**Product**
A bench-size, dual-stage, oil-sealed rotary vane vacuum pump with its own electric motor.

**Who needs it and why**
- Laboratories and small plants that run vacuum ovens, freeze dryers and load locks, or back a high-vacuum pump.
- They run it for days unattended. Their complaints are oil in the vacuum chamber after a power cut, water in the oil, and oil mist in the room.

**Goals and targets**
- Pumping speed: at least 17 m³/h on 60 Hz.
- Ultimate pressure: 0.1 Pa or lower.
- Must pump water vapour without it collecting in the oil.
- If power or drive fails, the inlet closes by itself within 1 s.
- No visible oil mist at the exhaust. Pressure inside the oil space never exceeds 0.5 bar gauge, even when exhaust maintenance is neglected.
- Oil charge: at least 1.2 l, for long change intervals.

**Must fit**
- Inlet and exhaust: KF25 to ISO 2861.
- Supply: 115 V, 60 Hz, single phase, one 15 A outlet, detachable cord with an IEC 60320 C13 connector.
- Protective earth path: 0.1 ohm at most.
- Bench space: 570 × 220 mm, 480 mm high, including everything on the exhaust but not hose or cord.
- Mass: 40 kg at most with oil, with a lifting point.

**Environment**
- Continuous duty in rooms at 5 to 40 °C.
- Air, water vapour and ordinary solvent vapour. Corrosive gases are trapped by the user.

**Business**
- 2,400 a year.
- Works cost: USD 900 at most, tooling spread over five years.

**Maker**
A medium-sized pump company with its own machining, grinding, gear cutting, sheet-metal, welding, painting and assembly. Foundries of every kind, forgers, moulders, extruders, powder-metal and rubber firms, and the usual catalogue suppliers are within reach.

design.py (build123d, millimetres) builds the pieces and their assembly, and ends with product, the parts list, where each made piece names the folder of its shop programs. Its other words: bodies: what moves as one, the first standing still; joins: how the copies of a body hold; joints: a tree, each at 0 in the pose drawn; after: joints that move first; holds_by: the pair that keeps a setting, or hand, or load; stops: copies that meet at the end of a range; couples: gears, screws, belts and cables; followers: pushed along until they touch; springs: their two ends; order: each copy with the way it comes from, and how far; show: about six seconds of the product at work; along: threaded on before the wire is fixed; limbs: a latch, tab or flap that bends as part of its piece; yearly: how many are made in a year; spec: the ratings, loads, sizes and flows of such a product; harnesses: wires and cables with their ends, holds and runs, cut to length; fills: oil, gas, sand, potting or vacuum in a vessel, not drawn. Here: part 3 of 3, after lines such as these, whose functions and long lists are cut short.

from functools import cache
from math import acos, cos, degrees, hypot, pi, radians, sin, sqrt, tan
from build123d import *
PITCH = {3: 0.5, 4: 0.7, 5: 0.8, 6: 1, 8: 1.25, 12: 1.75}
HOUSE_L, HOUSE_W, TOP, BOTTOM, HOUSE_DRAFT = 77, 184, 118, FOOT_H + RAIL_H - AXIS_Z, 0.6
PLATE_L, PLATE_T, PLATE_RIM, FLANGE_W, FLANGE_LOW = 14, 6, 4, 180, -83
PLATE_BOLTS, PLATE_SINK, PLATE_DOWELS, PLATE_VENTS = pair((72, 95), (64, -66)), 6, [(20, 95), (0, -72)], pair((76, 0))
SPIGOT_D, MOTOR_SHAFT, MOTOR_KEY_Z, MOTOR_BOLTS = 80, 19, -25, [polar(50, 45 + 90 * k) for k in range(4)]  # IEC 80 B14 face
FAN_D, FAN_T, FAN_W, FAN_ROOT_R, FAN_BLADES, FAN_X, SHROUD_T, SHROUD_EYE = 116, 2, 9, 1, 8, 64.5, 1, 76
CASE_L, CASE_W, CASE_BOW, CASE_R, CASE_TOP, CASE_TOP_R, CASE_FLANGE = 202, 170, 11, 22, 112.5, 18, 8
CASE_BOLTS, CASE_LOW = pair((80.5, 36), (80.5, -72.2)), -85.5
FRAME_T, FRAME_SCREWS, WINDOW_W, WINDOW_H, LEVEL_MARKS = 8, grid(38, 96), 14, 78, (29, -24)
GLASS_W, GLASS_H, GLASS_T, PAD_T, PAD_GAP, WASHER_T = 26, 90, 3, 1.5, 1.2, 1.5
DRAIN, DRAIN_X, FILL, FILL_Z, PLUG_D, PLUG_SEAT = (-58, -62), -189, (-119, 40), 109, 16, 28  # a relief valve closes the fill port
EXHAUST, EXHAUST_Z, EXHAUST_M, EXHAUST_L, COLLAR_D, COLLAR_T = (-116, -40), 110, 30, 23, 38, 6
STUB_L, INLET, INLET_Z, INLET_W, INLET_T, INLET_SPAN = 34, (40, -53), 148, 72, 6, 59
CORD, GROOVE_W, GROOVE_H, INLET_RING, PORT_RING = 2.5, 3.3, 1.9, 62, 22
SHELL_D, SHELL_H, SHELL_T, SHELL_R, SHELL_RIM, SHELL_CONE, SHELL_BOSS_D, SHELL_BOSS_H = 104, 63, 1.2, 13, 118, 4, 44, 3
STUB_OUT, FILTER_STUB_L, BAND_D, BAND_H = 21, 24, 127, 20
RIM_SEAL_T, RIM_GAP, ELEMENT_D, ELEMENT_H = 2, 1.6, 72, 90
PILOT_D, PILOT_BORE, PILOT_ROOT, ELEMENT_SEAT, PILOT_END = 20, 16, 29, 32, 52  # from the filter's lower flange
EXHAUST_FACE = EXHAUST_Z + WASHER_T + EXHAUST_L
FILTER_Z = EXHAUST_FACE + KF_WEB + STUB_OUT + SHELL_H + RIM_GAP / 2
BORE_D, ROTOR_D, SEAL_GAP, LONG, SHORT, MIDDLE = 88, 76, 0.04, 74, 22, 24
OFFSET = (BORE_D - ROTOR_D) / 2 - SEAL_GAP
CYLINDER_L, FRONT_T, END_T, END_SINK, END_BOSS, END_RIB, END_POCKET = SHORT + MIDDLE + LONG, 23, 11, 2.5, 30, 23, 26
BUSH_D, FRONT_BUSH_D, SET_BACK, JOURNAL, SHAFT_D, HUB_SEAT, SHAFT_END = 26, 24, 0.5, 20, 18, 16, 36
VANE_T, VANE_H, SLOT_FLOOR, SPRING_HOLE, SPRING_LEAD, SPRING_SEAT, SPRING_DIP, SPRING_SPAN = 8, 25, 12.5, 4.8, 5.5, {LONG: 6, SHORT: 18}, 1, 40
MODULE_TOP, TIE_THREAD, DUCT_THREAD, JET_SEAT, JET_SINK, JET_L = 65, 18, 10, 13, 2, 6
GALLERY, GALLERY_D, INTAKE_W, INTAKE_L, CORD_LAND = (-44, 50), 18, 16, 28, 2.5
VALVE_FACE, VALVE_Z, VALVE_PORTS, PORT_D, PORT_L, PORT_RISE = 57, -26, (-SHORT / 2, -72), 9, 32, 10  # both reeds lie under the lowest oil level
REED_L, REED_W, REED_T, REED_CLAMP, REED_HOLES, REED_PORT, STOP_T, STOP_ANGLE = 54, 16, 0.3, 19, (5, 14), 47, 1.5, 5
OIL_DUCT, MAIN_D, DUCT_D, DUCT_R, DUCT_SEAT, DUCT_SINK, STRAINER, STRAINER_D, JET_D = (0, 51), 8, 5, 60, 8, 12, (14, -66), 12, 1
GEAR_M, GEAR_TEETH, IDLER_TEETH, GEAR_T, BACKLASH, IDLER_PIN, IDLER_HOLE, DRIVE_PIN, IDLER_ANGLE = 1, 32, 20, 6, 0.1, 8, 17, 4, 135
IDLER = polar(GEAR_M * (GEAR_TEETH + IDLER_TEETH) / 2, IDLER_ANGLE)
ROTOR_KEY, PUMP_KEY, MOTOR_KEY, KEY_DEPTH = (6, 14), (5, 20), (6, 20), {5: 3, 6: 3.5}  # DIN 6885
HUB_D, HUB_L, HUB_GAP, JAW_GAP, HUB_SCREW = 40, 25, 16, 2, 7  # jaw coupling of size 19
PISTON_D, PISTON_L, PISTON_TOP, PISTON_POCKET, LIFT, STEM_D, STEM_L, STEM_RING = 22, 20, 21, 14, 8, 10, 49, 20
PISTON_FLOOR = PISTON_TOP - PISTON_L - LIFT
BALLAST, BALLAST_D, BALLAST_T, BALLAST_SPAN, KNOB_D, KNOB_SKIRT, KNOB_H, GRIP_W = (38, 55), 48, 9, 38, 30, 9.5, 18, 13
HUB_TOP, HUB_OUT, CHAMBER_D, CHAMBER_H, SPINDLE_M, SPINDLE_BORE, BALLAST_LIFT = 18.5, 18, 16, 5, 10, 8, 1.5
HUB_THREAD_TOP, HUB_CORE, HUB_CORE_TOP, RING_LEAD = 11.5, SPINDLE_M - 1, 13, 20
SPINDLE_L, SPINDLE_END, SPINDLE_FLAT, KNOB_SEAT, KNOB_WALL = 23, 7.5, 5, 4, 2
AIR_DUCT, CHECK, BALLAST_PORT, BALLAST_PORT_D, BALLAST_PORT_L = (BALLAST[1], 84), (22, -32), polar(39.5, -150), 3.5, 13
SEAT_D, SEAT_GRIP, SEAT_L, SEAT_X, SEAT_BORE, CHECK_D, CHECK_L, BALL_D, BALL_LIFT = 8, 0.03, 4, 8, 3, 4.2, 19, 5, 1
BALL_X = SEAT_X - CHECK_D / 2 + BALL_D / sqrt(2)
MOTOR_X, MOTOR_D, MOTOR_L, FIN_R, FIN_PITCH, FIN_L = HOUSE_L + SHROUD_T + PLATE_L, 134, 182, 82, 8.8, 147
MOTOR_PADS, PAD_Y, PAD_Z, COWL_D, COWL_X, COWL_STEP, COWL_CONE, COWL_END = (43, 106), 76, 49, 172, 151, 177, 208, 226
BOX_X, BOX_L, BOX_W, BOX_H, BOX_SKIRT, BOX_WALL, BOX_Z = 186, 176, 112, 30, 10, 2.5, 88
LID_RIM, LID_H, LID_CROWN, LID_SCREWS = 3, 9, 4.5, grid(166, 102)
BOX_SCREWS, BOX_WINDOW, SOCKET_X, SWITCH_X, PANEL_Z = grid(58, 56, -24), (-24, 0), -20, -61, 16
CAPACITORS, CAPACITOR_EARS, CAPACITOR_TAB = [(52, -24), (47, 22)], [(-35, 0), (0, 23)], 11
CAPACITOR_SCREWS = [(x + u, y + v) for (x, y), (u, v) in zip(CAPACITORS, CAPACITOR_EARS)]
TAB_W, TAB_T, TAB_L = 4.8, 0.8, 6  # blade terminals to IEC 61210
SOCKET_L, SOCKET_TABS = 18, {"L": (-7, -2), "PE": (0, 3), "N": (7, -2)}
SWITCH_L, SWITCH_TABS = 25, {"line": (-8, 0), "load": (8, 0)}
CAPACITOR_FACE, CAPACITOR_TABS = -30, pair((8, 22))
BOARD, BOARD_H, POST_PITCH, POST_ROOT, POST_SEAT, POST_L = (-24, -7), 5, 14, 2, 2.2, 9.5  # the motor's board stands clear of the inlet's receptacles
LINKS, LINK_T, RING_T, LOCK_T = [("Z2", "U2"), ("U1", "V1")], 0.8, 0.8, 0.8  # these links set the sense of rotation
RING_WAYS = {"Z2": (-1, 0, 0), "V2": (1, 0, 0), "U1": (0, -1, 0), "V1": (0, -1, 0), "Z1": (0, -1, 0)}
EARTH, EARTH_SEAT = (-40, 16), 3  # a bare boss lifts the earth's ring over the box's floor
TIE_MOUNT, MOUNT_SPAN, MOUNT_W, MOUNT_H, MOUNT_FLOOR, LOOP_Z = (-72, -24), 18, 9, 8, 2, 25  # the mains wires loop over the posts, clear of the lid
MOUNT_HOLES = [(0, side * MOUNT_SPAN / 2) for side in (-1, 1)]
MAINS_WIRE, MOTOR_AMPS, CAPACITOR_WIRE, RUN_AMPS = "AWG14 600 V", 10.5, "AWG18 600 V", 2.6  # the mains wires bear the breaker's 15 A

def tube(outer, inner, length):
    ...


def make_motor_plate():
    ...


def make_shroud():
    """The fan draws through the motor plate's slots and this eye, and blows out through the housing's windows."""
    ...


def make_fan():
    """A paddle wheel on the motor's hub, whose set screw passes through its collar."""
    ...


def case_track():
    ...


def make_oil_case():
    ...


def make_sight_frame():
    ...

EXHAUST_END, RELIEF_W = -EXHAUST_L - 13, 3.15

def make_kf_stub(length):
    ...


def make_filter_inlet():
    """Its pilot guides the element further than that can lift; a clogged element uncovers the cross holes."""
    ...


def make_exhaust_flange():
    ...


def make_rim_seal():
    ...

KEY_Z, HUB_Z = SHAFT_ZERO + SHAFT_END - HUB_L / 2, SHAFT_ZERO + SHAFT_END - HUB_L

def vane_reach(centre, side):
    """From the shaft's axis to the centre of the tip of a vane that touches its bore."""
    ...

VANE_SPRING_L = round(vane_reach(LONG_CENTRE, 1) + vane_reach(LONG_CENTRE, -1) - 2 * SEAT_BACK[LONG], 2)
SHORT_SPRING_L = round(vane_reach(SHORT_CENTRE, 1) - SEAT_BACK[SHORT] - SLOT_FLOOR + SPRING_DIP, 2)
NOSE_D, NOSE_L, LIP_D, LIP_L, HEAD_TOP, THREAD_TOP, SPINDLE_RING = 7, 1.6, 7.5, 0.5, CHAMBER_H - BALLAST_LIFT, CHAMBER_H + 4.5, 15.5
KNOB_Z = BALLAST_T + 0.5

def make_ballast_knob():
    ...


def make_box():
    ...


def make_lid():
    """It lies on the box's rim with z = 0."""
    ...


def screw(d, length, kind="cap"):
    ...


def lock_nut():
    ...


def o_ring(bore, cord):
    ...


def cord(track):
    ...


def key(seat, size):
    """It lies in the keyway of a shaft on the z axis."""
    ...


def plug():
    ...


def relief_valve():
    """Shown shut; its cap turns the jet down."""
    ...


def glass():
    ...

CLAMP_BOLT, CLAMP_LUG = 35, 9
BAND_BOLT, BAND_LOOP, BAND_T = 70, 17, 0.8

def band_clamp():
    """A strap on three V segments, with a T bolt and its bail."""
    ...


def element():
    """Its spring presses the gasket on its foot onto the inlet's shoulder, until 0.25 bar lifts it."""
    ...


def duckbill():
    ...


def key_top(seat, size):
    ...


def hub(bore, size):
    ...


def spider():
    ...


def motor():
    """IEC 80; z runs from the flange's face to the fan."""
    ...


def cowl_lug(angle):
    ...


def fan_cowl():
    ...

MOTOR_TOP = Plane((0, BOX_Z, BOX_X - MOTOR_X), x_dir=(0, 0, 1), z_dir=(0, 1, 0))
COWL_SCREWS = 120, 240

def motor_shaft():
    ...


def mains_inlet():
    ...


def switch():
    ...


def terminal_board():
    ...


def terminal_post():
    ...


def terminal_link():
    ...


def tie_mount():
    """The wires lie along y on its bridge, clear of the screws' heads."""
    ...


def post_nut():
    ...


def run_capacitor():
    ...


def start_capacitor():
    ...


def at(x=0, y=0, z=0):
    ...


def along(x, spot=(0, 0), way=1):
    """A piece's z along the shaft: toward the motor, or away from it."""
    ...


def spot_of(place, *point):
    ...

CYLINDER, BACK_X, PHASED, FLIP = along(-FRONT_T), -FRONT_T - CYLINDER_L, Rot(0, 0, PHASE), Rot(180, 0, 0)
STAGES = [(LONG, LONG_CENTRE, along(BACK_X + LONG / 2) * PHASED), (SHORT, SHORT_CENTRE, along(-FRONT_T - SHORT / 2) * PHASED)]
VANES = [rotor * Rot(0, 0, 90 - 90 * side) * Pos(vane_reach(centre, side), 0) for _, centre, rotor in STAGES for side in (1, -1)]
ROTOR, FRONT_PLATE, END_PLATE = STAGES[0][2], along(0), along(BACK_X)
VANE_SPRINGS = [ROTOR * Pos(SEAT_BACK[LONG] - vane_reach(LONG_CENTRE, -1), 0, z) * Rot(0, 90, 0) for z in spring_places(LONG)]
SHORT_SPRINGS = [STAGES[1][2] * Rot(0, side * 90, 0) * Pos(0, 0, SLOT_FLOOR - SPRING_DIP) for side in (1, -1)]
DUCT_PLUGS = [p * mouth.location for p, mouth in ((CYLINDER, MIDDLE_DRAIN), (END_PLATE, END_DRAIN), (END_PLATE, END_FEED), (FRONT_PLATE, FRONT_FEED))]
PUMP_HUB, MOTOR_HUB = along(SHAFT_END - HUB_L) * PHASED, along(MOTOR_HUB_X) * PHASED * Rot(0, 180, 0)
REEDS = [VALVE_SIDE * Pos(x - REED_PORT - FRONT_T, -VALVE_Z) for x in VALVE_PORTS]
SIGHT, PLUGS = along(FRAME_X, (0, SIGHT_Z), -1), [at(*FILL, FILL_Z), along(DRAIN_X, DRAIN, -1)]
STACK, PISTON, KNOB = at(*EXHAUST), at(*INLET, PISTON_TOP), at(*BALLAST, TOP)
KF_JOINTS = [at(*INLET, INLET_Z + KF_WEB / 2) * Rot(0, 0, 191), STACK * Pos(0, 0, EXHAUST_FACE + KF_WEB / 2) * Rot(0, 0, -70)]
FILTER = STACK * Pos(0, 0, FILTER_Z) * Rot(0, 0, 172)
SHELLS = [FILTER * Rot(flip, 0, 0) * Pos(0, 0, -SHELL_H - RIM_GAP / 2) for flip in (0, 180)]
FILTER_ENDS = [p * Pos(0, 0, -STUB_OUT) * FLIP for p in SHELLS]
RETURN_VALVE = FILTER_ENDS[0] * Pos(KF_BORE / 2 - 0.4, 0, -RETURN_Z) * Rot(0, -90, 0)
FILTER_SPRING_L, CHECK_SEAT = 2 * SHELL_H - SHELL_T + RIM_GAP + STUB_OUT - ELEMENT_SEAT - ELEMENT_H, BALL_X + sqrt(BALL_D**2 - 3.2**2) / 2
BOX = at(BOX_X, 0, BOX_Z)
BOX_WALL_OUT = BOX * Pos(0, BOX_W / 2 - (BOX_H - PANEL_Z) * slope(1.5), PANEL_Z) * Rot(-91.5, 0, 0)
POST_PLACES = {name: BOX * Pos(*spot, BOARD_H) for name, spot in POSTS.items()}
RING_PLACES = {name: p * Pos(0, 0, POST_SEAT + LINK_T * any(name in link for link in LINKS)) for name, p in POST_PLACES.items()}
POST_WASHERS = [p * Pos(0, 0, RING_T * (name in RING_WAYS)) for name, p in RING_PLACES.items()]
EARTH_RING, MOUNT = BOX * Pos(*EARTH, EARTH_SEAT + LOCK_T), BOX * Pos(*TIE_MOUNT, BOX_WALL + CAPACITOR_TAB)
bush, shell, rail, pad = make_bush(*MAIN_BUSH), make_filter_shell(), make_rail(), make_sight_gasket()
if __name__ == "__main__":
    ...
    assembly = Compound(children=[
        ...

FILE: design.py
        KNOB * Pos(0, 0, NOSE_L / 2) * o_ring(NOSE_D, 2),  # Seat ring-1
        KNOB * Pos(0, 0, SPINDLE_RING) * o_ring(5.5, 1.5),  # Spindle ring-1
        KNOB * Pos(0, 0, KNOB_Z) * Rot(0, 0, -20) * make_ballast_knob(),  # Ballast knob-1
        KNOB * Pos(0, 0, SPINDLE_L + KNOB_WALL) * screw(3, 6, "pan"),  # Knob screw-1
        along(-GROOVE_H / 2) * cord(case_track()),  # Case gasket-1
        at() * make_oil_case(),  # Oil case-1
        *[along(-CASE_FLANGE, s, -1) * screw(6, 20) for s in CASE_BOLTS],  # Case screw
        *[SIGHT * Pos(0, 0, z + (PAD_GAP - PAD_T) / 2) * pad for z in (0, PAD_GAP + GLASS_T)],  # Sight gasket
        SIGHT * Pos(0, 0, PAD_GAP) * glass(),  # Sight glass-1
        SIGHT * make_sight_frame(),  # Sight frame-1
        *[SIGHT * Pos(*s, FRAME_T) * screw(4, 14, "sunk") for s in FRAME_SCREWS],  # Frame screw
        *[p * tube(20, PLUG_D + 0.2, WASHER_T) for p in PLUGS],  # Plug seal
        PLUGS[0] * Pos(0, 0, WASHER_T) * relief_valve(),  # Relief valve-1
        PLUGS[1] * Pos(0, 0, WASHER_T) * plug(),  # Plug-1
        STACK * Pos(0, 0, EXHAUST_Z) * tube(COLLAR_D, EXHAUST_M + 0.3, WASHER_T),  # Exhaust seal-1
        STACK * Pos(0, 0, EXHAUST_FACE) * make_exhaust_flange(),  # Exhaust flange-1
        *[p * shell for p in SHELLS],  # Filter shell
        FILTER_ENDS[0] * make_filter_inlet(),  # Filter inlet-1
        FILTER_ENDS[1] * make_kf_stub(FILTER_STUB_L),  # Filter stub-1
        RETURN_VALVE * duckbill(),  # Return valve-1
        SHELLS[0] * Pos(0, 0, ELEMENT_SEAT - STUB_OUT) * element(),  # Filter element-1
        SHELLS[1] * Pos(0, 0, SHELL_T) * tube(33, 29, FILTER_SPRING_L),  # Bypass spring-1
        FILTER * Pos(0, 0, -RIM_SEAL_T / 2) * make_rim_seal(),  # Rim seal-1
        FILTER * band_clamp(),  # Band clamp-1
        FILTER * Pos(BAND_BOLT, BAND_LOOP + 11) * Rot(-90, 0, 0) * lock_nut(),  # Band nut-1
        ROTOR * Pos(0, 0, KEY_Z) * key(HUB_SEAT, PUMP_KEY),  # Pump key-1
        along(MOTOR_X + MOTOR_KEY_Z) * PHASED * key(MOTOR_SHAFT, MOTOR_KEY),  # Key-1
        PUMP_HUB * hub(HUB_SEAT, PUMP_KEY),  # Pump hub-1
        MOTOR_HUB * hub(MOTOR_SHAFT, MOTOR_KEY),  # Motor hub-1
        PUMP_HUB * spider(),  # Spider-1
        PUMP_HUB * Pos(0, key_top(HUB_SEAT, PUMP_KEY) + 8, HUB_SCREW) * Rot(-90, 0, 0) * screw(5, 8, "set"),  # Hub screw-1
        MOTOR_HUB * Pos(0, key_top(MOTOR_SHAFT, MOTOR_KEY) + 12, HUB_SCREW) * Rot(-90, 0, 0) * screw(5, 12, "set"),  # Fan screw-1
        along(FAN_X) * PHASED * make_fan(),  # Fan-1
        along(HOUSE_L) * make_shroud(),  # Shroud-1
        at(HOUSE_L + SHROUD_T) * make_motor_plate(),  # Motor plate-1
        *[along(MOTOR_X - PLATE_SINK, s) * screw(6, 20) for s in PLATE_BOLTS],  # Plate screw
        along(MOTOR_X) * motor(),  # Motor-1
        along(MOTOR_X) * fan_cowl(),  # Fan cowl-1
        along(MOTOR_X) * PHASED * motor_shaft(),  # Motor shaft-1
        *[along(MOTOR_X - PLATE_T, s, -1) * tube(11, 6.4, 0.7) for s in MOTOR_BOLTS],  # Motor lock washer
        *[along(MOTOR_X - PLATE_T - 0.7, s, -1) * screw(6, 16) for s in MOTOR_BOLTS],  # Motor screw
        *[at(MOTOR_X + COWL_X + 8) * Rot(a, 0, 0) * Pos(0, 0, COWL_D / 2) * screw(4, 8, "pan") for a in COWL_SCREWS],  # Cowl screw
        BOX * make_box(),  # Box-1
        *[BOX * Pos(*s, BOX_WALL) * screw(5, 12, "pan") for s in BOX_SCREWS],  # Box screw
        BOX * Pos(*EARTH, EARTH_SEAT) * tube(8, 4.3, LOCK_T),  # Earth lock washer-1
        EARTH_RING * Pos(0, 0, RING_T) * screw(4, 8, "pan"),  # Earth screw-1
        BOX * terminal_board(),  # Terminal board-1
        *[p * terminal_post() for p in POST_PLACES.values()],  # Terminal post
        *[POST_PLACES[left] * Pos(POST_PITCH / 2, 0, POST_SEAT) * terminal_link() for left, _ in LINKS],  # Terminal link
        *[p * tube(7.6, 4.1, LOCK_T) for p in POST_WASHERS],  # Post lock washer
        *[p * Pos(0, 0, LOCK_T) * post_nut() for p in POST_WASHERS],  # Post nut
        MOUNT * tie_mount(),  # Tie mount-1
        *[MOUNT * Pos(*s, MOUNT_FLOOR) * screw(4, 12, "pan") for s in MOUNT_HOLES],  # Mount screw
        BOX_WALL_OUT * Pos(SOCKET_X, 0) * mains_inlet(),  # Mains inlet-1
        BOX_WALL_OUT * Pos(SWITCH_X, 0) * switch(),  # Switch-1
        BOX * Pos(*CAPACITORS[0], BOX_WALL) * run_capacitor(),  # Run capacitor-1
        BOX * Pos(*CAPACITORS[1], BOX_WALL) * start_capacitor(),  # Start capacitor-1
        *[BOX * Pos(*s, BOX_WALL + CAPACITOR_TAB + 2) * screw(4, 12, "pan") for s in CAPACITOR_SCREWS],  # Capacitor screw
        BOX * Pos(0, 0, BOX_H) * make_lid(),  # Lid-1
        *[BOX * Pos(*s, BOX_H + LID_H - 2) * screw(4, 16, "pan") for s in LID_SCREWS],  # Lid screw
    ])


def made(name, material, finish, **more):
    return {name: {"folder": name.lower().replace(" ", "_"), "material": material, "finish": finish, **more}}


def bought(name, what, finish=None, **more):
    return {name: {"bought": what, **({"finish": finish} if finish else {}), **more}}


def thread(male, d, pitch, start, end):
    return {"male": male, "d": d, "pitch": pitch, "from": list(start), "to": list(end)}


def hole_thread(plane, spot, d, depth):
    return thread(False, d, PITCH[d], plane.from_local_coords((*spot, 0)), plane.from_local_coords((*spot, -depth)))


def copies(name, count, first=1):
    return [f"{name}-{k}" for k in range(first, first + count)]


def put(names, way=None, travel=60, **more):
    return {"put": [names] if isinstance(names, str) else names, **({"from": list(way), "travel": travel} if way else {}), **more}


def group(name, steps, way, travel):
    return [{"group": name, "steps": steps}, put("@" + name, way, travel)]


def way_of(place, *direction):
    return [b - a for a, b in zip(spot_of(place, 0, 0, 0), spot_of(place, *direction))]


def moved(way, length):
    return [length * v for v in way]


def in_box(*points):
    return [spot_of(BOX, *p) for p in points]


def spade(copy, place, tip, out):
    """An insulated receptacle, pushed onto its blade once the rings are tight."""
    return {"on": copy, "by": f"spade {TAB_W}", "at": spot_of(place, *tip), "out": way_of(place, *out), "row": way_of(place, 0, 1, 0), "after": "Post nut-1"}


def ring(copy, place, out):
    return {"on": copy, "by": "ring M4", "at": spot_of(place, 0, 0, 0), "out": out, "row": Z}


X, MX, Y, MY, Z, MZ = (1, 0, 0), (-1, 0, 0), (0, 1, 0), (0, -1, 0), (0, 0, 1), (0, 0, -1)
WHITE, BLACK, FKM = "white paint", "blackened steel", {"material": "rubber FKM"}
COATED = "dark grey paint"
VANE_NAMES = [*copies("Long vane", 2), *copies("Short vane", 2)]
VANE_WAYS, KEY_WAY = [way_of(p, 1, 0, 0) for p in VANES], way_of(PUMP_HUB, 0, 1, 0)
VANE_IN = [vane_reach(centre, side) - (ROTOR_D - VANE_T) / 2 for _, centre, _ in STAGES for side in (1, -1)]
INLET_ENDS = {f"inlet {name}": spade("Mains inlet-1", BOX_WALL_OUT, (SOCKET_X + u, v, -SOCKET_L - TAB_L), MZ) for name, (u, v) in SOCKET_TABS.items()}
SWITCH_ENDS = {f"switch {name}": spade("Switch-1", BOX_WALL_OUT, (SWITCH_X + u, v, -SWITCH_L - TAB_L), MZ) for name, (u, v) in SWITCH_TABS.items()}
CAPACITOR_ENDS = {f"{name.lower()} {k}": spade(f"{name} capacitor-1", BOX * Pos(*spot, BOX_WALL), (CAPACITOR_FACE - TAB_L, *tab), MX)
                  for name, spot in zip(("Run", "Start"), CAPACITORS) for k, tab in enumerate(CAPACITOR_TABS, 1)}
POST_ENDS = {name: ring(f"Terminal post-{k}", p, RING_WAYS[name]) for k, (name, p) in enumerate(RING_PLACES.items(), 1) if name in RING_WAYS}
HUB_THREAD = thread(False, 5, 0.8, (0, HUB_D / 2, HUB_SCREW), (0, HUB_D / 2 - 8, HUB_SCREW))
PLUG_WAYS = [way_of(p, 0, 0, 1) for p in DUCT_PLUGS]
MOTOR_NAME = "motor IEC 80 B14, 115 V 60 Hz 750 W 1720 rpm, with fan, starting switch and thermal protector"

product = {
    "name": "Two-stage rotary vane vacuum pump",
    "yearly": 2400,
    "pieces": {
        **made("Rail", "mild steel S235", "black paint"),
        **made("Housing", "aluminium A380", WHITE),
        **made("Motor plate", "aluminium A380", WHITE),
        **made("Oil case", "aluminium A380", WHITE),
        **made("Sight frame", "aluminium A380", WHITE),
        **made("Side panel", "aluminium 5052-H32", "#c8140a paint"),
        **made("Shroud", "aluminium 5052-H32", "aluminium"),
        **made("Fan", "PA6-GF30", "black plastic"),
        **made("Sight gasket", "rubber FKM", "black rubber"),
        **made("Cylinder", "cast iron", COATED),
        **made("Front plate", "cast iron", COATED),
        **made("End plate", "cast iron", COATED),
        **made("Bush", "bronze CuSn12", "bronze"),
        **made("Front bush", "bronze CuSn12", "bronze"),
        **made("Long rotor", "alloy steel 42CrMo4", "steel"),
        **made("Short rotor", "alloy steel 42CrMo4", "steel"),
        **made("Long vane", "phenolic laminate", "#4f7a52 plastic"),
        **made("Short vane", "phenolic laminate", "#4f7a52 plastic"),
        **made("Vane spring", "spring steel", "steel"),
        **made("Short vane spring", "spring steel", "steel"),
        **made("Oil gear", "alloy steel 42CrMo4", "steel"),
        **made("Idler gear", "alloy steel 42CrMo4", "steel"),
        **made("Reed", "stainless spring steel 301", "stainless steel", flexible=True),
        **made("Reed stop", "stainless steel 304", "stainless steel"),
        **made("Baffle", "stainless steel 304", "stainless steel"),
        **made("Check seat", "brass C360", "brass"),
        **made("Check spring", "stainless steel 304", "stainless steel"),
        **made("Piston spring", "spring steel", "steel"),
        **made("Bypass spring", "stainless steel 304", "stainless steel"),
        **made("Piston", "stainless steel 303", "stainless steel", threads=[thread(False, 6, 1, (0, 0, STEM_L), (0, 0, STEM_L - 11))]),

        **made("Shutter", "aluminium 6061-T6", "aluminium", threads=[thread(True, 6, 1, (0, 0, -2), (0, 0, -9))]),
        **made("Valve guide", "bronze CuSn12", "bronze"),
        **made("Inlet plate", "stainless steel 304", "chrome"),
        **made("Inlet stub", "stainless steel 304", "stainless steel"),
        **made("Filter inlet", "mild steel S235", "black paint"),
        **made("Filter stub", "mild steel S235", "black paint"),
        **made("Filter shell", "steel DC01", "black paint"),
        **made("Rim seal", "rubber NBR", "black rubber"),
        **made("Exhaust flange", "aluminium 6061-T6", "aluminium", threads=[thread(True, EXHAUST_M, 1.5, (0, 0, -EXHAUST_L - RELIEF_W), (0, 0, EXHAUST_END))]),
        **made("Ballast body", "aluminium 6061-T6", "aluminium", threads=[thread(False, SPINDLE_M, 1, (0, 0, CHAMBER_H), (0, 0, HUB_THREAD_TOP))]),
        **made("Ballast spindle", "brass C360", "brass", threads=[thread(True, SPINDLE_M, 1, (0, 0, HEAD_TOP + 2), (0, 0, THREAD_TOP))]),
        **made("Ballast knob", "PA6-GF30", "black plastic"),
        **made("Box", "PC-ABS V0", "white plastic"),
        **made("Lid", "PC-ABS V0", "white plastic"),
        **bought("Motor", MOTOR_NAME, WHITE, material="aluminium A380", grams=9500, threads=[
            *[thread(False, 6, 1, (*s, 0), (*s, 11)) for s in MOTOR_BOLTS], *[hole_thread(cowl_lug(a).offset(-1.2), (0, 0), 4, 8.8) for a in COWL_SCREWS],
            *[hole_thread(MOTOR_TOP, s, 5, 11) for s in BOX_SCREWS], hole_thread(MOTOR_TOP.offset(EARTH_SEAT), EARTH, 4, 9)]),
        **bought("Terminal board", MOTOR_NAME, "black plastic", material="bakelite", grams=10),
        **bought("Terminal post", MOTOR_NAME, "brass", material="brass C360", grams=2, threads=[thread(True, 4, PITCH[4], (0, 0, POST_SEAT), (0, 0, POST_L))]),
        **bought("Fan cowl", MOTOR_NAME, WHITE, material="steel DC01", grams=380),
        **bought("Motor shaft", MOTOR_NAME, "steel", material="steel C45", grams=600),
        **bought("Pump hub", "jaw coupling hub size 19, bore 16", "steel", material="sintered steel", grams=200, threads=[HUB_THREAD]),
        **bought("Motor hub", "jaw coupling hub size 19, bore 19", "steel", material="sintered steel", grams=200, threads=[HUB_THREAD]),
        **bought("Spider", "jaw coupling spider size 19", "orange rubber", material="rubber PU", grams=8),
        **{name: {"bought": f"DIN 6885 key {w}x{w}x{length}", "finish": "steel", "material": "steel C45"} for name, (w, length) in {
            "Key": MOTOR_KEY, "Pump key": PUMP_KEY, "Rotor key": ROTOR_KEY}.items()},
        **bought("Case gasket", "endless O-ring cord 2.5, 707 long", "black rubber", **FKM),
        **bought("End ring", "endless O-ring cord 2.5, 382 long", "black rubber", **FKM),
        **bought("Return valve", "duckbill check valve for a hole of 4", "brown rubber", **FKM),
        **bought("Shaft seal", "DIN 3760 shaft seal 18x30x7", "brown rubber", **FKM),
        **bought("Foot", "rubber foot 24x18 with M6 stud", "black rubber", material="rubber NR", threads=[thread(True, 6, 1, (0, 0, 0), (0, 0, 12))]),
        **bought("Eye bolt", "DIN 580 eye bolt M8", "zinc steel", material="steel C45", threads=[thread(True, 8, 1.25, (0, 0, 0), (0, 0, -13))]),
        **bought("Plug", "DIN 908 screw plug M16x1.5", "zinc steel", material="mild steel S235", threads=[thread(True, PLUG_D, 1.5, (0, 0, 0), (0, 0, -12))]),
        **bought("Relief valve", "relief valve M16x1.5, bore 10, opens at 0.35 bar, passes 5.3 l/s of air at 0.45 bar", "brass", material="brass C360",
            threads=[thread(True, PLUG_D, 1.5, (0, 0, 0), (0, 0, -12))]),
        **bought("Plug seal", "DIN 7603 sealing ring A 16x20x1.5", "aluminium", material="aluminium 1050-H14"),
        **bought("Exhaust seal", "hard fibre sealing ring 30x38x1.5", "#5fb8a0 plastic", material="phenolic laminate"),
        **bought("Sight glass", "oblong gauge glass 90x26x3", "clear", material="glass"),
        **bought("Strainer", "gauze suction strainer M12", "stainless steel", material="stainless steel 304",
            threads=[thread(True, STRAINER_D, 1.75, (0, 0, 0), (0, 0, 9))]),
        **bought("Bleed jet", "orifice plug M8x6, bore 1", "brass", material="brass C360", threads=[thread(True, 8, 1.25, (0, 0, 0), (0, 0, -JET_L))]),
        **bought("Screen ring", "KF25 centring ring with gauze screen", "stainless steel", material="stainless steel 304"),
        **bought("Centring ring", "KF25 centring ring", "stainless steel", material="stainless steel 304"),
        **bought("Clamp swing jaw", "KF25 hinged clamp", "chrome", material="stainless steel 304"),
        **bought("Clamp jaw", "KF25 hinged clamp", "chrome", material="stainless steel 304",
            threads=[thread(True, 5, 0.8, (CLAMP_BOLT, -6, 0), (CLAMP_BOLT, -20, 0))]),
        **bought("Band clamp", "V-band clamp 118 with T bolt", "chrome", material="stainless steel 304", grams=180, flexible=True,
            threads=[thread(True, 6, 1, (BAND_BOLT, BAND_LOOP + 11, 0), (BAND_BOLT, 45, 0))]),
        **bought("Filter element", "coalescing filter element 72x90, porous glass fibre, with foot gasket", "white plastic", material="felt",
            grams=110),
        **bought("Mains inlet", "IEC 60320 C14 mains inlet 250 V 15 A, snap-in", "black plastic", material="PA6 V0", grams=12),
        **bought("Switch", "rocker switch 125 V 15 A with circuit breaker, snap-in 30x11", "black plastic", material="PA6 V0", grams=14),
        **bought("Terminal link", "motor terminal link M4, pitch 14", "brass", material="brass C260"),
        **bought("Post nut", "ISO4032 M4", "brass"),
        **bought("Post lock washer", "DIN 127 spring lock washer M4", "stainless steel", material="stainless spring steel 301"),
        **bought("Tie mount", "screw-down cable tie bridge 27x9x8", "white plastic", material="PA6 V0"),
        **bought("Earth lock washer", "DIN 6798 serrated lock washer M4", "stainless steel", material="stainless steel 304"),
        **bought("Motor lock washer", "DIN 6798 serrated lock washer M6", "stainless steel", material="stainless steel 304"),
        **bought("Run capacitor", "motor run capacitor 40 uF 250 V, 58x44x30", "black plastic", material="PP", grams=95),
        **bought("Start capacitor", "motor start capacitor 200 uF 125 V, 34x60, with clip", "black plastic", material="PP", grams=75),
        **{name: {"bought": f"ORING {size}", "finish": "black rubber", **FKM} for name, size in {
            "KF seal": "28x5", "Inlet ring": "62x2.5", "Port ring": "22x2.5", "Shutter ring": "21x5", "Stem ring": "7.1x1.6", "Seat ring": "7x2",
            "Spindle ring": "5.5x1.5"}.items()},
        **{name: {"bought": size, "finish": BLACK} for name, size in {
            "Rail screw": "ISO4762 M6x12", "Case screw": "ISO4762 M6x20", "Plate screw": "ISO4762 M6x20", "Motor screw": "ISO4762 M6x16",
            "Tie bolt": "ISO4762 M8x170", "Stack screw": "ISO4762 M6x20", "Duct plug": "ISO4026 M6x6", "Fan screw": "ISO4026 M5x12",
            "Inlet screw": "ISO4762 M5x14", "Ballast screw": "ISO4762 M4x12", "Valve screw": "ISO4762 M4x8", "Frame screw": "ISO10642 M4x14",
            "Hub screw": "ISO4026 M5x8", "Cowl screw": "ISO7045 M4x8", "Lid screw": "TAPPING 4x16", "Foot nut": "ISO7040 M6",
            "Foot washer": "ISO7089 M6"}.items()},
        **{name: {"bought": size, "finish": "stainless steel"} for name, size in {
            "Wing nut": "DIN315 M5", "Band nut": "ISO7040 M6", "Knob screw": "ISO7045 M3x6", "Box screw": "ISO7045 M5x12", "Earth screw": "ISO7045 M4x8",
            "Capacitor screw": "TAPPING 4x12", "Mount screw": "TAPPING 4x12", "Check ball": "BALL 5"}.items()},
        **{name: {"bought": "ISO2338 " + size} for name, size in {
            "Long dowel": "6x45", "Dowel": "6x24", "Idler pin": "8x16", "Drive pin": "4x6", "Spring guide": "3x45"}.items()},
    },
    "bodies": {
        "frame": ["Housing-1"],
        "rotor": ["Long rotor-1", "Short rotor-1", "Rotor key-1", "Oil gear-1", "Drive pin-1", "Pump key-1", "Pump hub-1", "Hub screw-1", "Spider-1",
            "Motor shaft-1", "Key-1", "Motor hub-1", "Fan-1", "Fan screw-1", *copies("Vane spring", 2), *copies("Short vane spring", 2)],
        "vane 1": [VANE_NAMES[0], *copies("Spring guide", 2)],
        **{f"vane {k}": [name] for k, name in enumerate(VANE_NAMES[1:], 2)},
        "idler": ["Idler gear-1"],
        "shutter": ["Piston-1", "Stem ring-1", "Shutter-1", "Shutter ring-1"],
        "knob": ["Ballast spindle-1", "Seat ring-1", "Spindle ring-1", "Ballast knob-1", "Knob screw-1"],
        "ball": ["Check ball-1"],
    },
    "joins": [
        *[[a, b, "press"] for a, b in [
            ("Front bush-1", "Front plate-1"), ("Bush-1", "Cylinder-1"), ("Bush-2", "End plate-1"), ("Idler pin-1", "Front plate-1"),
            ("Check seat-1", "Front plate-1"), ("Fan-1", "Motor hub-1"), ("Return valve-1", "Filter inlet-1"),
            ("Long dowel-1", "Cylinder-1"), ("Long dowel-2", "Cylinder-1"), ("Dowel-1", "Cylinder-1"), ("Dowel-2", "Cylinder-1"), ("Dowel-3", "Housing-1"),
            ("Dowel-4", "Housing-1"),
            ("Shaft seal-1", "Housing-1"), ("Valve guide-1", "Housing-1")]],
        ["Inlet stub-1", "Inlet plate-1", "weld"],  # TIG, on the vacuum side
        ["Filter inlet-1", "Filter shell-1", "weld"], ["Filter stub-1", "Filter shell-2", "weld"],  # TIG
        ["Side panel-1", "Housing-1", "glue"],
        ["Clamp jaw-1", "Inlet stub-1", "clamp"], ["Clamp jaw-2", "Exhaust flange-1", "clamp"], ["Clamp jaw-2", "Filter inlet-1", "clamp"],
        ["Band clamp-1", "Filter shell-1", "clamp"], ["Band clamp-1", "Filter shell-2", "clamp"],
        ["Screen ring-1", "Inlet stub-1", "rests"],
        ["Filter element-1", "Filter inlet-1", "rests"],
        ["Mains inlet-1", "Box-1", "snap"], ["Switch-1", "Box-1", "snap"],
    ],
    "joints": [
        {"name": "shaft", "type": "hinge", "on": "frame", "moves": "rotor", "at": spot_of(at(), -16, 0, 0), "axis": X},
        {"name": "idler", "type": "hinge", "on": "frame", "moves": "idler", "at": spot_of(at(), -GEAR_T / 2, *IDLER), "axis": X},
        *[{"name": f"vane {k + 1}", "type": "slide", "on": "rotor", "moves": f"vane {k + 1}", "at": spot_of(p, -12, 0, 0), "axis": VANE_WAYS[k],
            "range": [-VANE_IN[k] - 0.2, 2 * OFFSET + 0.3 - VANE_IN[k]]} for k, p in enumerate(VANES)],
        {"name": "shutter", "type": "slide", "on": "frame", "moves": "shutter", "at": spot_of(PISTON, 0, 0, 0), "axis": MZ, "range": [0, LIFT],
            "holds_by": "load"},
        {"name": "ballast", "type": "screw", "on": "frame", "moves": "knob", "at": spot_of(KNOB, 0, 0, 8), "axis": Z, "pitch": 1,
            "range": [0, 360 * BALLAST_LIFT], "holds_by": ["Spindle ring-1", "Ballast body-1"]},
        {"name": "check", "type": "slide", "on": "frame", "moves": "ball", "at": spot_of(at(), -BALL_X, *CHECK), "axis": MX, "range": [0, BALL_LIFT],
            "holds_by": "load"},
    ],
    "stops": [{"joint": joint, "at": value, "between": [a, b]} for joint, value, a, b in [
        ("shutter", 0, "Shutter ring-1", "Inlet stub-1"), ("shutter", LIFT, "Piston-1", "Housing-1"), ("ballast", 0, "Ballast spindle-1", "Housing-1"),
        ("ballast", 360 * BALLAST_LIFT, "Ballast spindle-1", "Ballast body-1"), ("check", 0, "Check ball-1", "Check seat-1"),
        ("check", BALL_LIFT, "Check ball-1", "Front plate-1")]],
    "couples": [{"follows": "idler", "drive": "shaft", "ratio": -GEAR_TEETH / IDLER_TEETH, "between": ["Idler gear-1", "Oil gear-1"]}],
    "followers": [{"joint": f"vane {k + 1}", "between": [name, "Cylinder-1"], "toward": 1} for k, name in enumerate(VANE_NAMES)],
    "limbs": [{"name": f"reed {k + 1}", "of": f"Reed-{k + 1}", "box": [[REED_CLAMP + 2, -REED_W, -1], [REED_L + 1, REED_W, 1]],
        "at": spot_of(p, REED_CLAMP + 2, 0, REED_T), "axis": Z, "range": [0, STOP_ANGLE]}
              for k, p in enumerate(REEDS)],
    "springs": [
        *[{"copy": f"Vane spring-{k + 1}", "from": ["vane 2", spot_of(p, 0, 0, 0)], "to": ["vane 1", spot_of(p, 0, 0, VANE_SPRING_L)]}
            for k, p in enumerate(VANE_SPRINGS)],
        *[{"copy": f"Short vane spring-{k + 1}", "from": ["rotor", spot_of(p, 0, 0, 0)], "to": [f"vane {k + 3}", spot_of(p, 0, 0, SHORT_SPRING_L)]}
            for k, p in enumerate(SHORT_SPRINGS)],
        {"copy": "Piston spring-1", "from": ["frame", spot_of(at(), *INLET, PISTON_FLOOR)], "to": ["shutter", spot_of(PISTON, 0, 0, PISTON_POCKET - PISTON_L)]},
        {"copy": "Check spring-1", "from": ["frame", spot_of(at(), -CHECK_L, *CHECK)], "to": ["ball", spot_of(at(), -CHECK_SEAT, *CHECK)]},
    ],
    # All wires are UL 1015 with insulated crimp terminals; the supply is a detachable cord set, C13 with 3 x AWG14
    "harnesses": [
        {"name": "Mains", "after": "Terminal link-1",  # its loop is the slack for pulling the receptacles; the earth wire is the longest
         "ends": {**INLET_ENDS, **SWITCH_ENDS, "U1": POST_ENDS["U1"], "Z2": POST_ENDS["Z2"], "earth": ring("Motor-1", EARTH_RING, MX)},
         "holds": {"fork": {"at": spot_of(BOX, -44, 2, LOOP_Z), "along": [-1, -1, 0]},
                   "tie": {"tie": "Tie mount-1", "at": spot_of(MOUNT, 0, 0, MOUNT_H + 4), "along": Y, "after": "Post nut-1"}},
         "runs": [["inlet L", 28, "fork"], ["inlet N", 42, "fork"], ["inlet PE", 38, "fork"],
                  {"via": ["fork", 78, *in_box((-48, -12, LOOP_Z), (-48, -30, LOOP_Z), (-60, -42, LOOP_Z)), "tie"], "cover": "ties"},
                  ["tie", 39, "switch line"], ["tie", 41, "Z2"], ["tie", 59, *in_box((-70, 5, 9)), "earth"],
                  ["switch load", 72, *in_box((-57, -22, 13), (-47, -36, 11)), "U1"]],
         "wires": [["L", "inlet L.1", "switch line.1", f"{MAINS_WIRE} brown", MOTOR_AMPS],
                   ["L switched", "switch load.1", "U1.1", f"{MAINS_WIRE} brown", MOTOR_AMPS],
                   ["N", "inlet N.1", "Z2.1", f"{MAINS_WIRE} blue", MOTOR_AMPS],
                   ["PE", "inlet PE.1", "earth.1", f"{MAINS_WIRE} green-yellow"]]},
        {"name": "Capacitors", "after": "Terminal link-1",  # both yellow wires are crimped in Z1's ring; the start wires carry 10 A for under a second
         "ends": {**CAPACITOR_ENDS, **{name: POST_ENDS[name] for name in ("V1", "V2", "Z1")}},
         "holds": {"fork": {"at": spot_of(BOX, -8, -28, 27), "along": [-0.3, -1, 0]}},
         "runs": [["run 1", 60, *in_box((-3, -42, 21), (-13, -48, 14), (-23, -40, 10)), "V1"],
                  ["start 2", 66, *in_box((-7, 25, 18), (2, 19, 11), (10, 9, 10)), "V2"],
                  ["run 2", 19, "fork"], ["start 1", 50, *in_box((-8, 2, 26)), "fork"], ["fork", 37, *in_box((-11, -40, 19)), "Z1"]],
         "wires": [["L switched", "run 1.1", "V1.1", f"{CAPACITOR_WIRE} red", RUN_AMPS],
                   ["AUX", "run 2.1", "Z1.1", f"{CAPACITOR_WIRE} yellow", RUN_AMPS],
                   ["AUX", "start 1.1", "Z1.1", f"{CAPACITOR_WIRE} yellow"],
                   ["START", "start 2.1", "V2.1", f"{CAPACITOR_WIRE} black"]]},
    ],
    "order": [
        put("Housing-1"), put(copies("Dowel", 2, 3), X, 20),
        put("Piston spring-1", Z, 135), *group("piston", [put("Piston-1"), put("Stem ring-1", Z, 40)], Z, 125), put("Valve guide-1", Z, 100),
        *group("shutter", [put("Shutter-1"), put("Shutter ring-1", Z, 10)], Z, 65), put("Inlet ring-1", Z, 10),
        *group("inlet", [put("Inlet plate-1"), put("Inlet stub-1", Z, 20)], Z, 20), put(copies("Inlet screw", 4), Z, 20), put("Port ring-1", MX, 10),
        *group("module", [
            put("Cylinder-1"), put("Bush-1", X, 50), put("Bleed jet-1", Z, 20), put("Duct plug-1", PLUG_WAYS[0], 15), put(copies("Long dowel", 2), X, 20),
            put(copies("Dowel", 2), MX, 20),
            *group("long stage", [put("Long rotor-1"), put(copies("Vane spring", 2), VANE_WAYS[0], 80), put(copies("Spring guide", 2), VANE_WAYS[0], 80),
                put("Long vane-1", VANE_WAYS[0], 35), put("Long vane-2", VANE_WAYS[1], 35)], MX, 200),
            *group("end", [put("End plate-1"), put("Bush-2", X, 30), put("Duct plug-2", PLUG_WAYS[1], 15), put("Duct plug-3", Z, 15), put("End ring-1", X, 5)],
                MX, 30),
            put(copies("Stack screw", 2), MX, 25), put("Rotor key-1", path=[moved(KEY_WAY, 6), moved(X, 80)]),
            *group("short stage", [put("Short rotor-1"), *[put(f"{name}-{k + 1}", VANE_WAYS[k], 35) for name in ("Short vane spring", "Short vane")
                for k in range(2)]], X, 85),
            put("Port ring-2", X, 10),
            *group("front", [put("Front plate-1"), put("Front bush-1", MX, 25), put("Duct plug-4", Z, 15), put("Idler pin-1", X, 25), put("Strainer-1", MX, 15),
                put("Check spring-1", X, 30), put("Check ball-1", X, 20), put("Check seat-1", X, 15)], X, 75),
            put(copies("Stack screw", 2, 3), X, 35), put("Drive pin-1", path=[moved(KEY_WAY, 4), moved(X, 60)]), put("Oil gear-1", X, 55),
            put("Idler gear-1", X, 55),
            put(copies("Reed", 2), Y, 20), put(copies("Reed stop", 2), Y, 20), put("Baffle-1", Y, 140), put(copies("Valve screw", 6), Y, 20)], MX, 60),
        put(copies("Tie bolt", 4), MX, 190), put("Shaft seal-1", X, 80),
        *group("case", [
            put("Oil case-1"), put("Case gasket-1", X, 5), put("Sight gasket-1", MX, 20), put("Sight glass-1", MX, 20), put("Sight gasket-2", MX, 20),
            put("Sight frame-1", MX, 20), put(copies("Frame screw", 4), MX, 20),
            put(["Plug seal-1", "Exhaust seal-1"], Z, 15), put(["Relief valve-1", "Exhaust flange-1"], Z, 25), put("Plug seal-2", MX, 25), put("Plug-1", MX, 35)], MX,
                180),
        *[put([f"Case screw-{k}", f"Case screw-{k + 2}"], path=[moved(MX, 24), moved(way, 30)]) for k, way in ((1, MY), (2, Y))],
        put("Pump key-1", path=[moved(KEY_WAY, 6), moved(X, 70)]), put("Pump hub-1", X, 80), put("Hub screw-1", path=[moved(KEY_WAY, 12), moved(X, 70)]),
        put("Spider-1", X, 50),
        *group("drive", [
            put(["Motor-1", "Motor shaft-1", "Fan cowl-1", "Terminal board-1", *copies("Terminal post", 6)]),
            put(copies("Cowl screw", 1), way_of(Rot(COWL_SCREWS[0], 0, 0), 0, 0, 1), 15),
            put(copies("Cowl screw", 1, 2), way_of(Rot(COWL_SCREWS[1], 0, 0), 0, 0, 1), 15),
            put("Motor plate-1", MX, 50), put(copies("Motor lock washer", 4), MX, 15), put(copies("Motor screw", 4), MX, 30),
            put("Shroud-1", MX, 40), put("Key-1", path=[moved(KEY_WAY, 6), moved(MX, 40)]),
            *group("fan", [put("Motor hub-1"), put("Fan-1", X, 20)], MX, 40), put("Fan screw-1", KEY_WAY, 100)], X, 70),
        put(copies("Plate screw", 4), X, 260),
        put("Box-1", Z, 50), put(copies("Box screw", 4), Z, 50), put(["Mains inlet-1", "Switch-1"], Y, 35),
        put(["Run capacitor-1", "Start capacitor-1", "Tie mount-1"], Z, 50), put([*copies("Capacitor screw", 2), *copies("Mount screw", 2)], Z, 40),
        put([*copies("Terminal link", 2), "Earth lock washer-1"], Z, 50),
        put(["Earth screw-1", *copies("Post lock washer", 6)], Z, 50), put(copies("Post nut", 6), Z, 50),
        put("Lid-1", Z, 20), put(copies("Lid screw", 4), Z, 25),
        *group("ballast", [
            put("Ballast spindle-1"), put("Seat ring-1", MZ, 10), put("Spindle ring-1", Z, 15), put("Ballast body-1", Z, 30), put("Ballast knob-1", Z, 20),
            put("Knob screw-1", Z, 15)], Z, 20),
        put(copies("Ballast screw", 2), Z, 35), put("Side panel-1", MY, 10),
        *[step for k in range(2) for step in group(f"rail {k + 1}", [
            put(f"Rail-{k + 1}"), put([f"Foot-{k + 1}", f"Foot-{k + 3}"], MZ, 20), put([f"Foot washer-{k + 1}", f"Foot washer-{k + 3}"], Z, 25),
            put([f"Foot nut-{k + 1}", f"Foot nut-{k + 3}"], Z, 25)], MZ, 20)],
        put(copies("Rail screw", 4), MZ, 40),
        *group("inlet seal", [put("Screen ring-1"), put("KF seal-1", Z, 10)], Z, 15),
        *group("exhaust seal", [put("Centring ring-1"), put("KF seal-2", Z, 10)], Z, 15),
        *group("filter", [
            put("Filter shell-1"), put("Filter inlet-1", MZ, 40), put("Return valve-1", path=[way_of(RETURN_VALVE, 0, 0, 5), moved(MZ, 35)]),
            put("Filter element-1", Z, 70), put("Bypass spring-1", Z, 10), put("Rim seal-1", Z, 75),
            *group("top shell", [put("Filter shell-2"), put("Filter stub-1", Z, 20)], Z, 75), put("Band clamp-1", in_place="opened"),
            put("Band nut-1", way_of(FILTER, 0, 1, 0), 30)], Z, 20),
        *[put(f"{name}-{k + 1}", path=[way_of(p, 0, side * 24, 0), way_of(p, 70, 0, 0)]) for k, p in enumerate(KF_JOINTS)
            for name, side in (("Clamp jaw", 1), ("Clamp swing jaw", -1), ("Wing nut", -1))],
        put("Eye bolt-1", Z, 60),
    ],
    "show": [
        {"move": {"shaft": 360, "shutter": LIFT, "reed 1": STOP_ANGLE, "reed 2": STOP_ANGLE}, "seconds": 1.5, "steady": True},
        {"move": {"shaft": 900, "ballast": 360 * BALLAST_LIFT, "check": BALL_LIFT, "reed 2": 0}, "seconds": 2, "steady": True},
        {"move": {"shaft": 1440, "ballast": 0, "check": 0}, "seconds": 2, "steady": True},
        {"move": {"shutter": 0, "reed 1": 0}, "seconds": 0.5},
    ],
    "fills": [{"in": "Oil case-1", "of": "mineral oil", "litres": 1.3}],  # to the upper mark
    "spec": {
        "mates": [[name, "KF25 flange"] for name in ("Inlet stub-1", "Exhaust flange-1", "Filter inlet-1", "Filter stub-1")],
        "vacuum": ["Inlet stub-1", "Inlet plate-1", "Housing-1", "Front plate-1", "Cylinder-1", "End plate-1"], "mbar": 0.0004,
        "wetted": ["Oil case-1", "Case gasket-1", "Sight glass-1", "Sight gasket-1", "Shaft seal-1", "Baffle-1", "Exhaust flange-1", *copies("Reed", 2),
            *copies("Filter shell", 2), *VANE_NAMES],
        "meets": ["air", "water vapour", "mineral oil"], "bar": 0.5, "range_c": [5, 40],
        "rpm": 1720, "watts": 750, "volts": 115, "grams": 35000, "size": [528, 199, 436],
        "loads": [{"joint": "shaft", "newton_metres": 4.2}, {"in": "Oil case-1", "bar": 0.5}, {"on": "Eye bolt-1", "newtons": 350, "way": Z}],
        "flows": [
            {"of": "air", "bar": 1, "in": spot_of(at(), *INLET, INLET_Z - 8), "out": spot_of(at(), BACK_X + INTAKE_L / 2, *GALLERY), "open": {"shutter": LIFT},
                "shut": {"shutter": 0}, "bore": 6},
            {"of": "air", "bar": 1, "in": spot_of(KNOB, BALLAST_D / 2 - 3, 0, CHAMBER_H / 2), "out": spot_of(at(), 8, *AIR_DUCT),
                "open": {"ballast": 360 * BALLAST_LIFT}, "shut": {"ballast": 0}, "bore": 1},
            {"of": "air", "bar": 0.5, "in": spot_of(at(), -FRONT_T - SHORT / 2, VALVE_FACE + 8, VALVE_Z + REED_W), "out": spot_of(STACK, 0, 0, FILTER_Z),
                "bore": 10},
        ],
    },
}
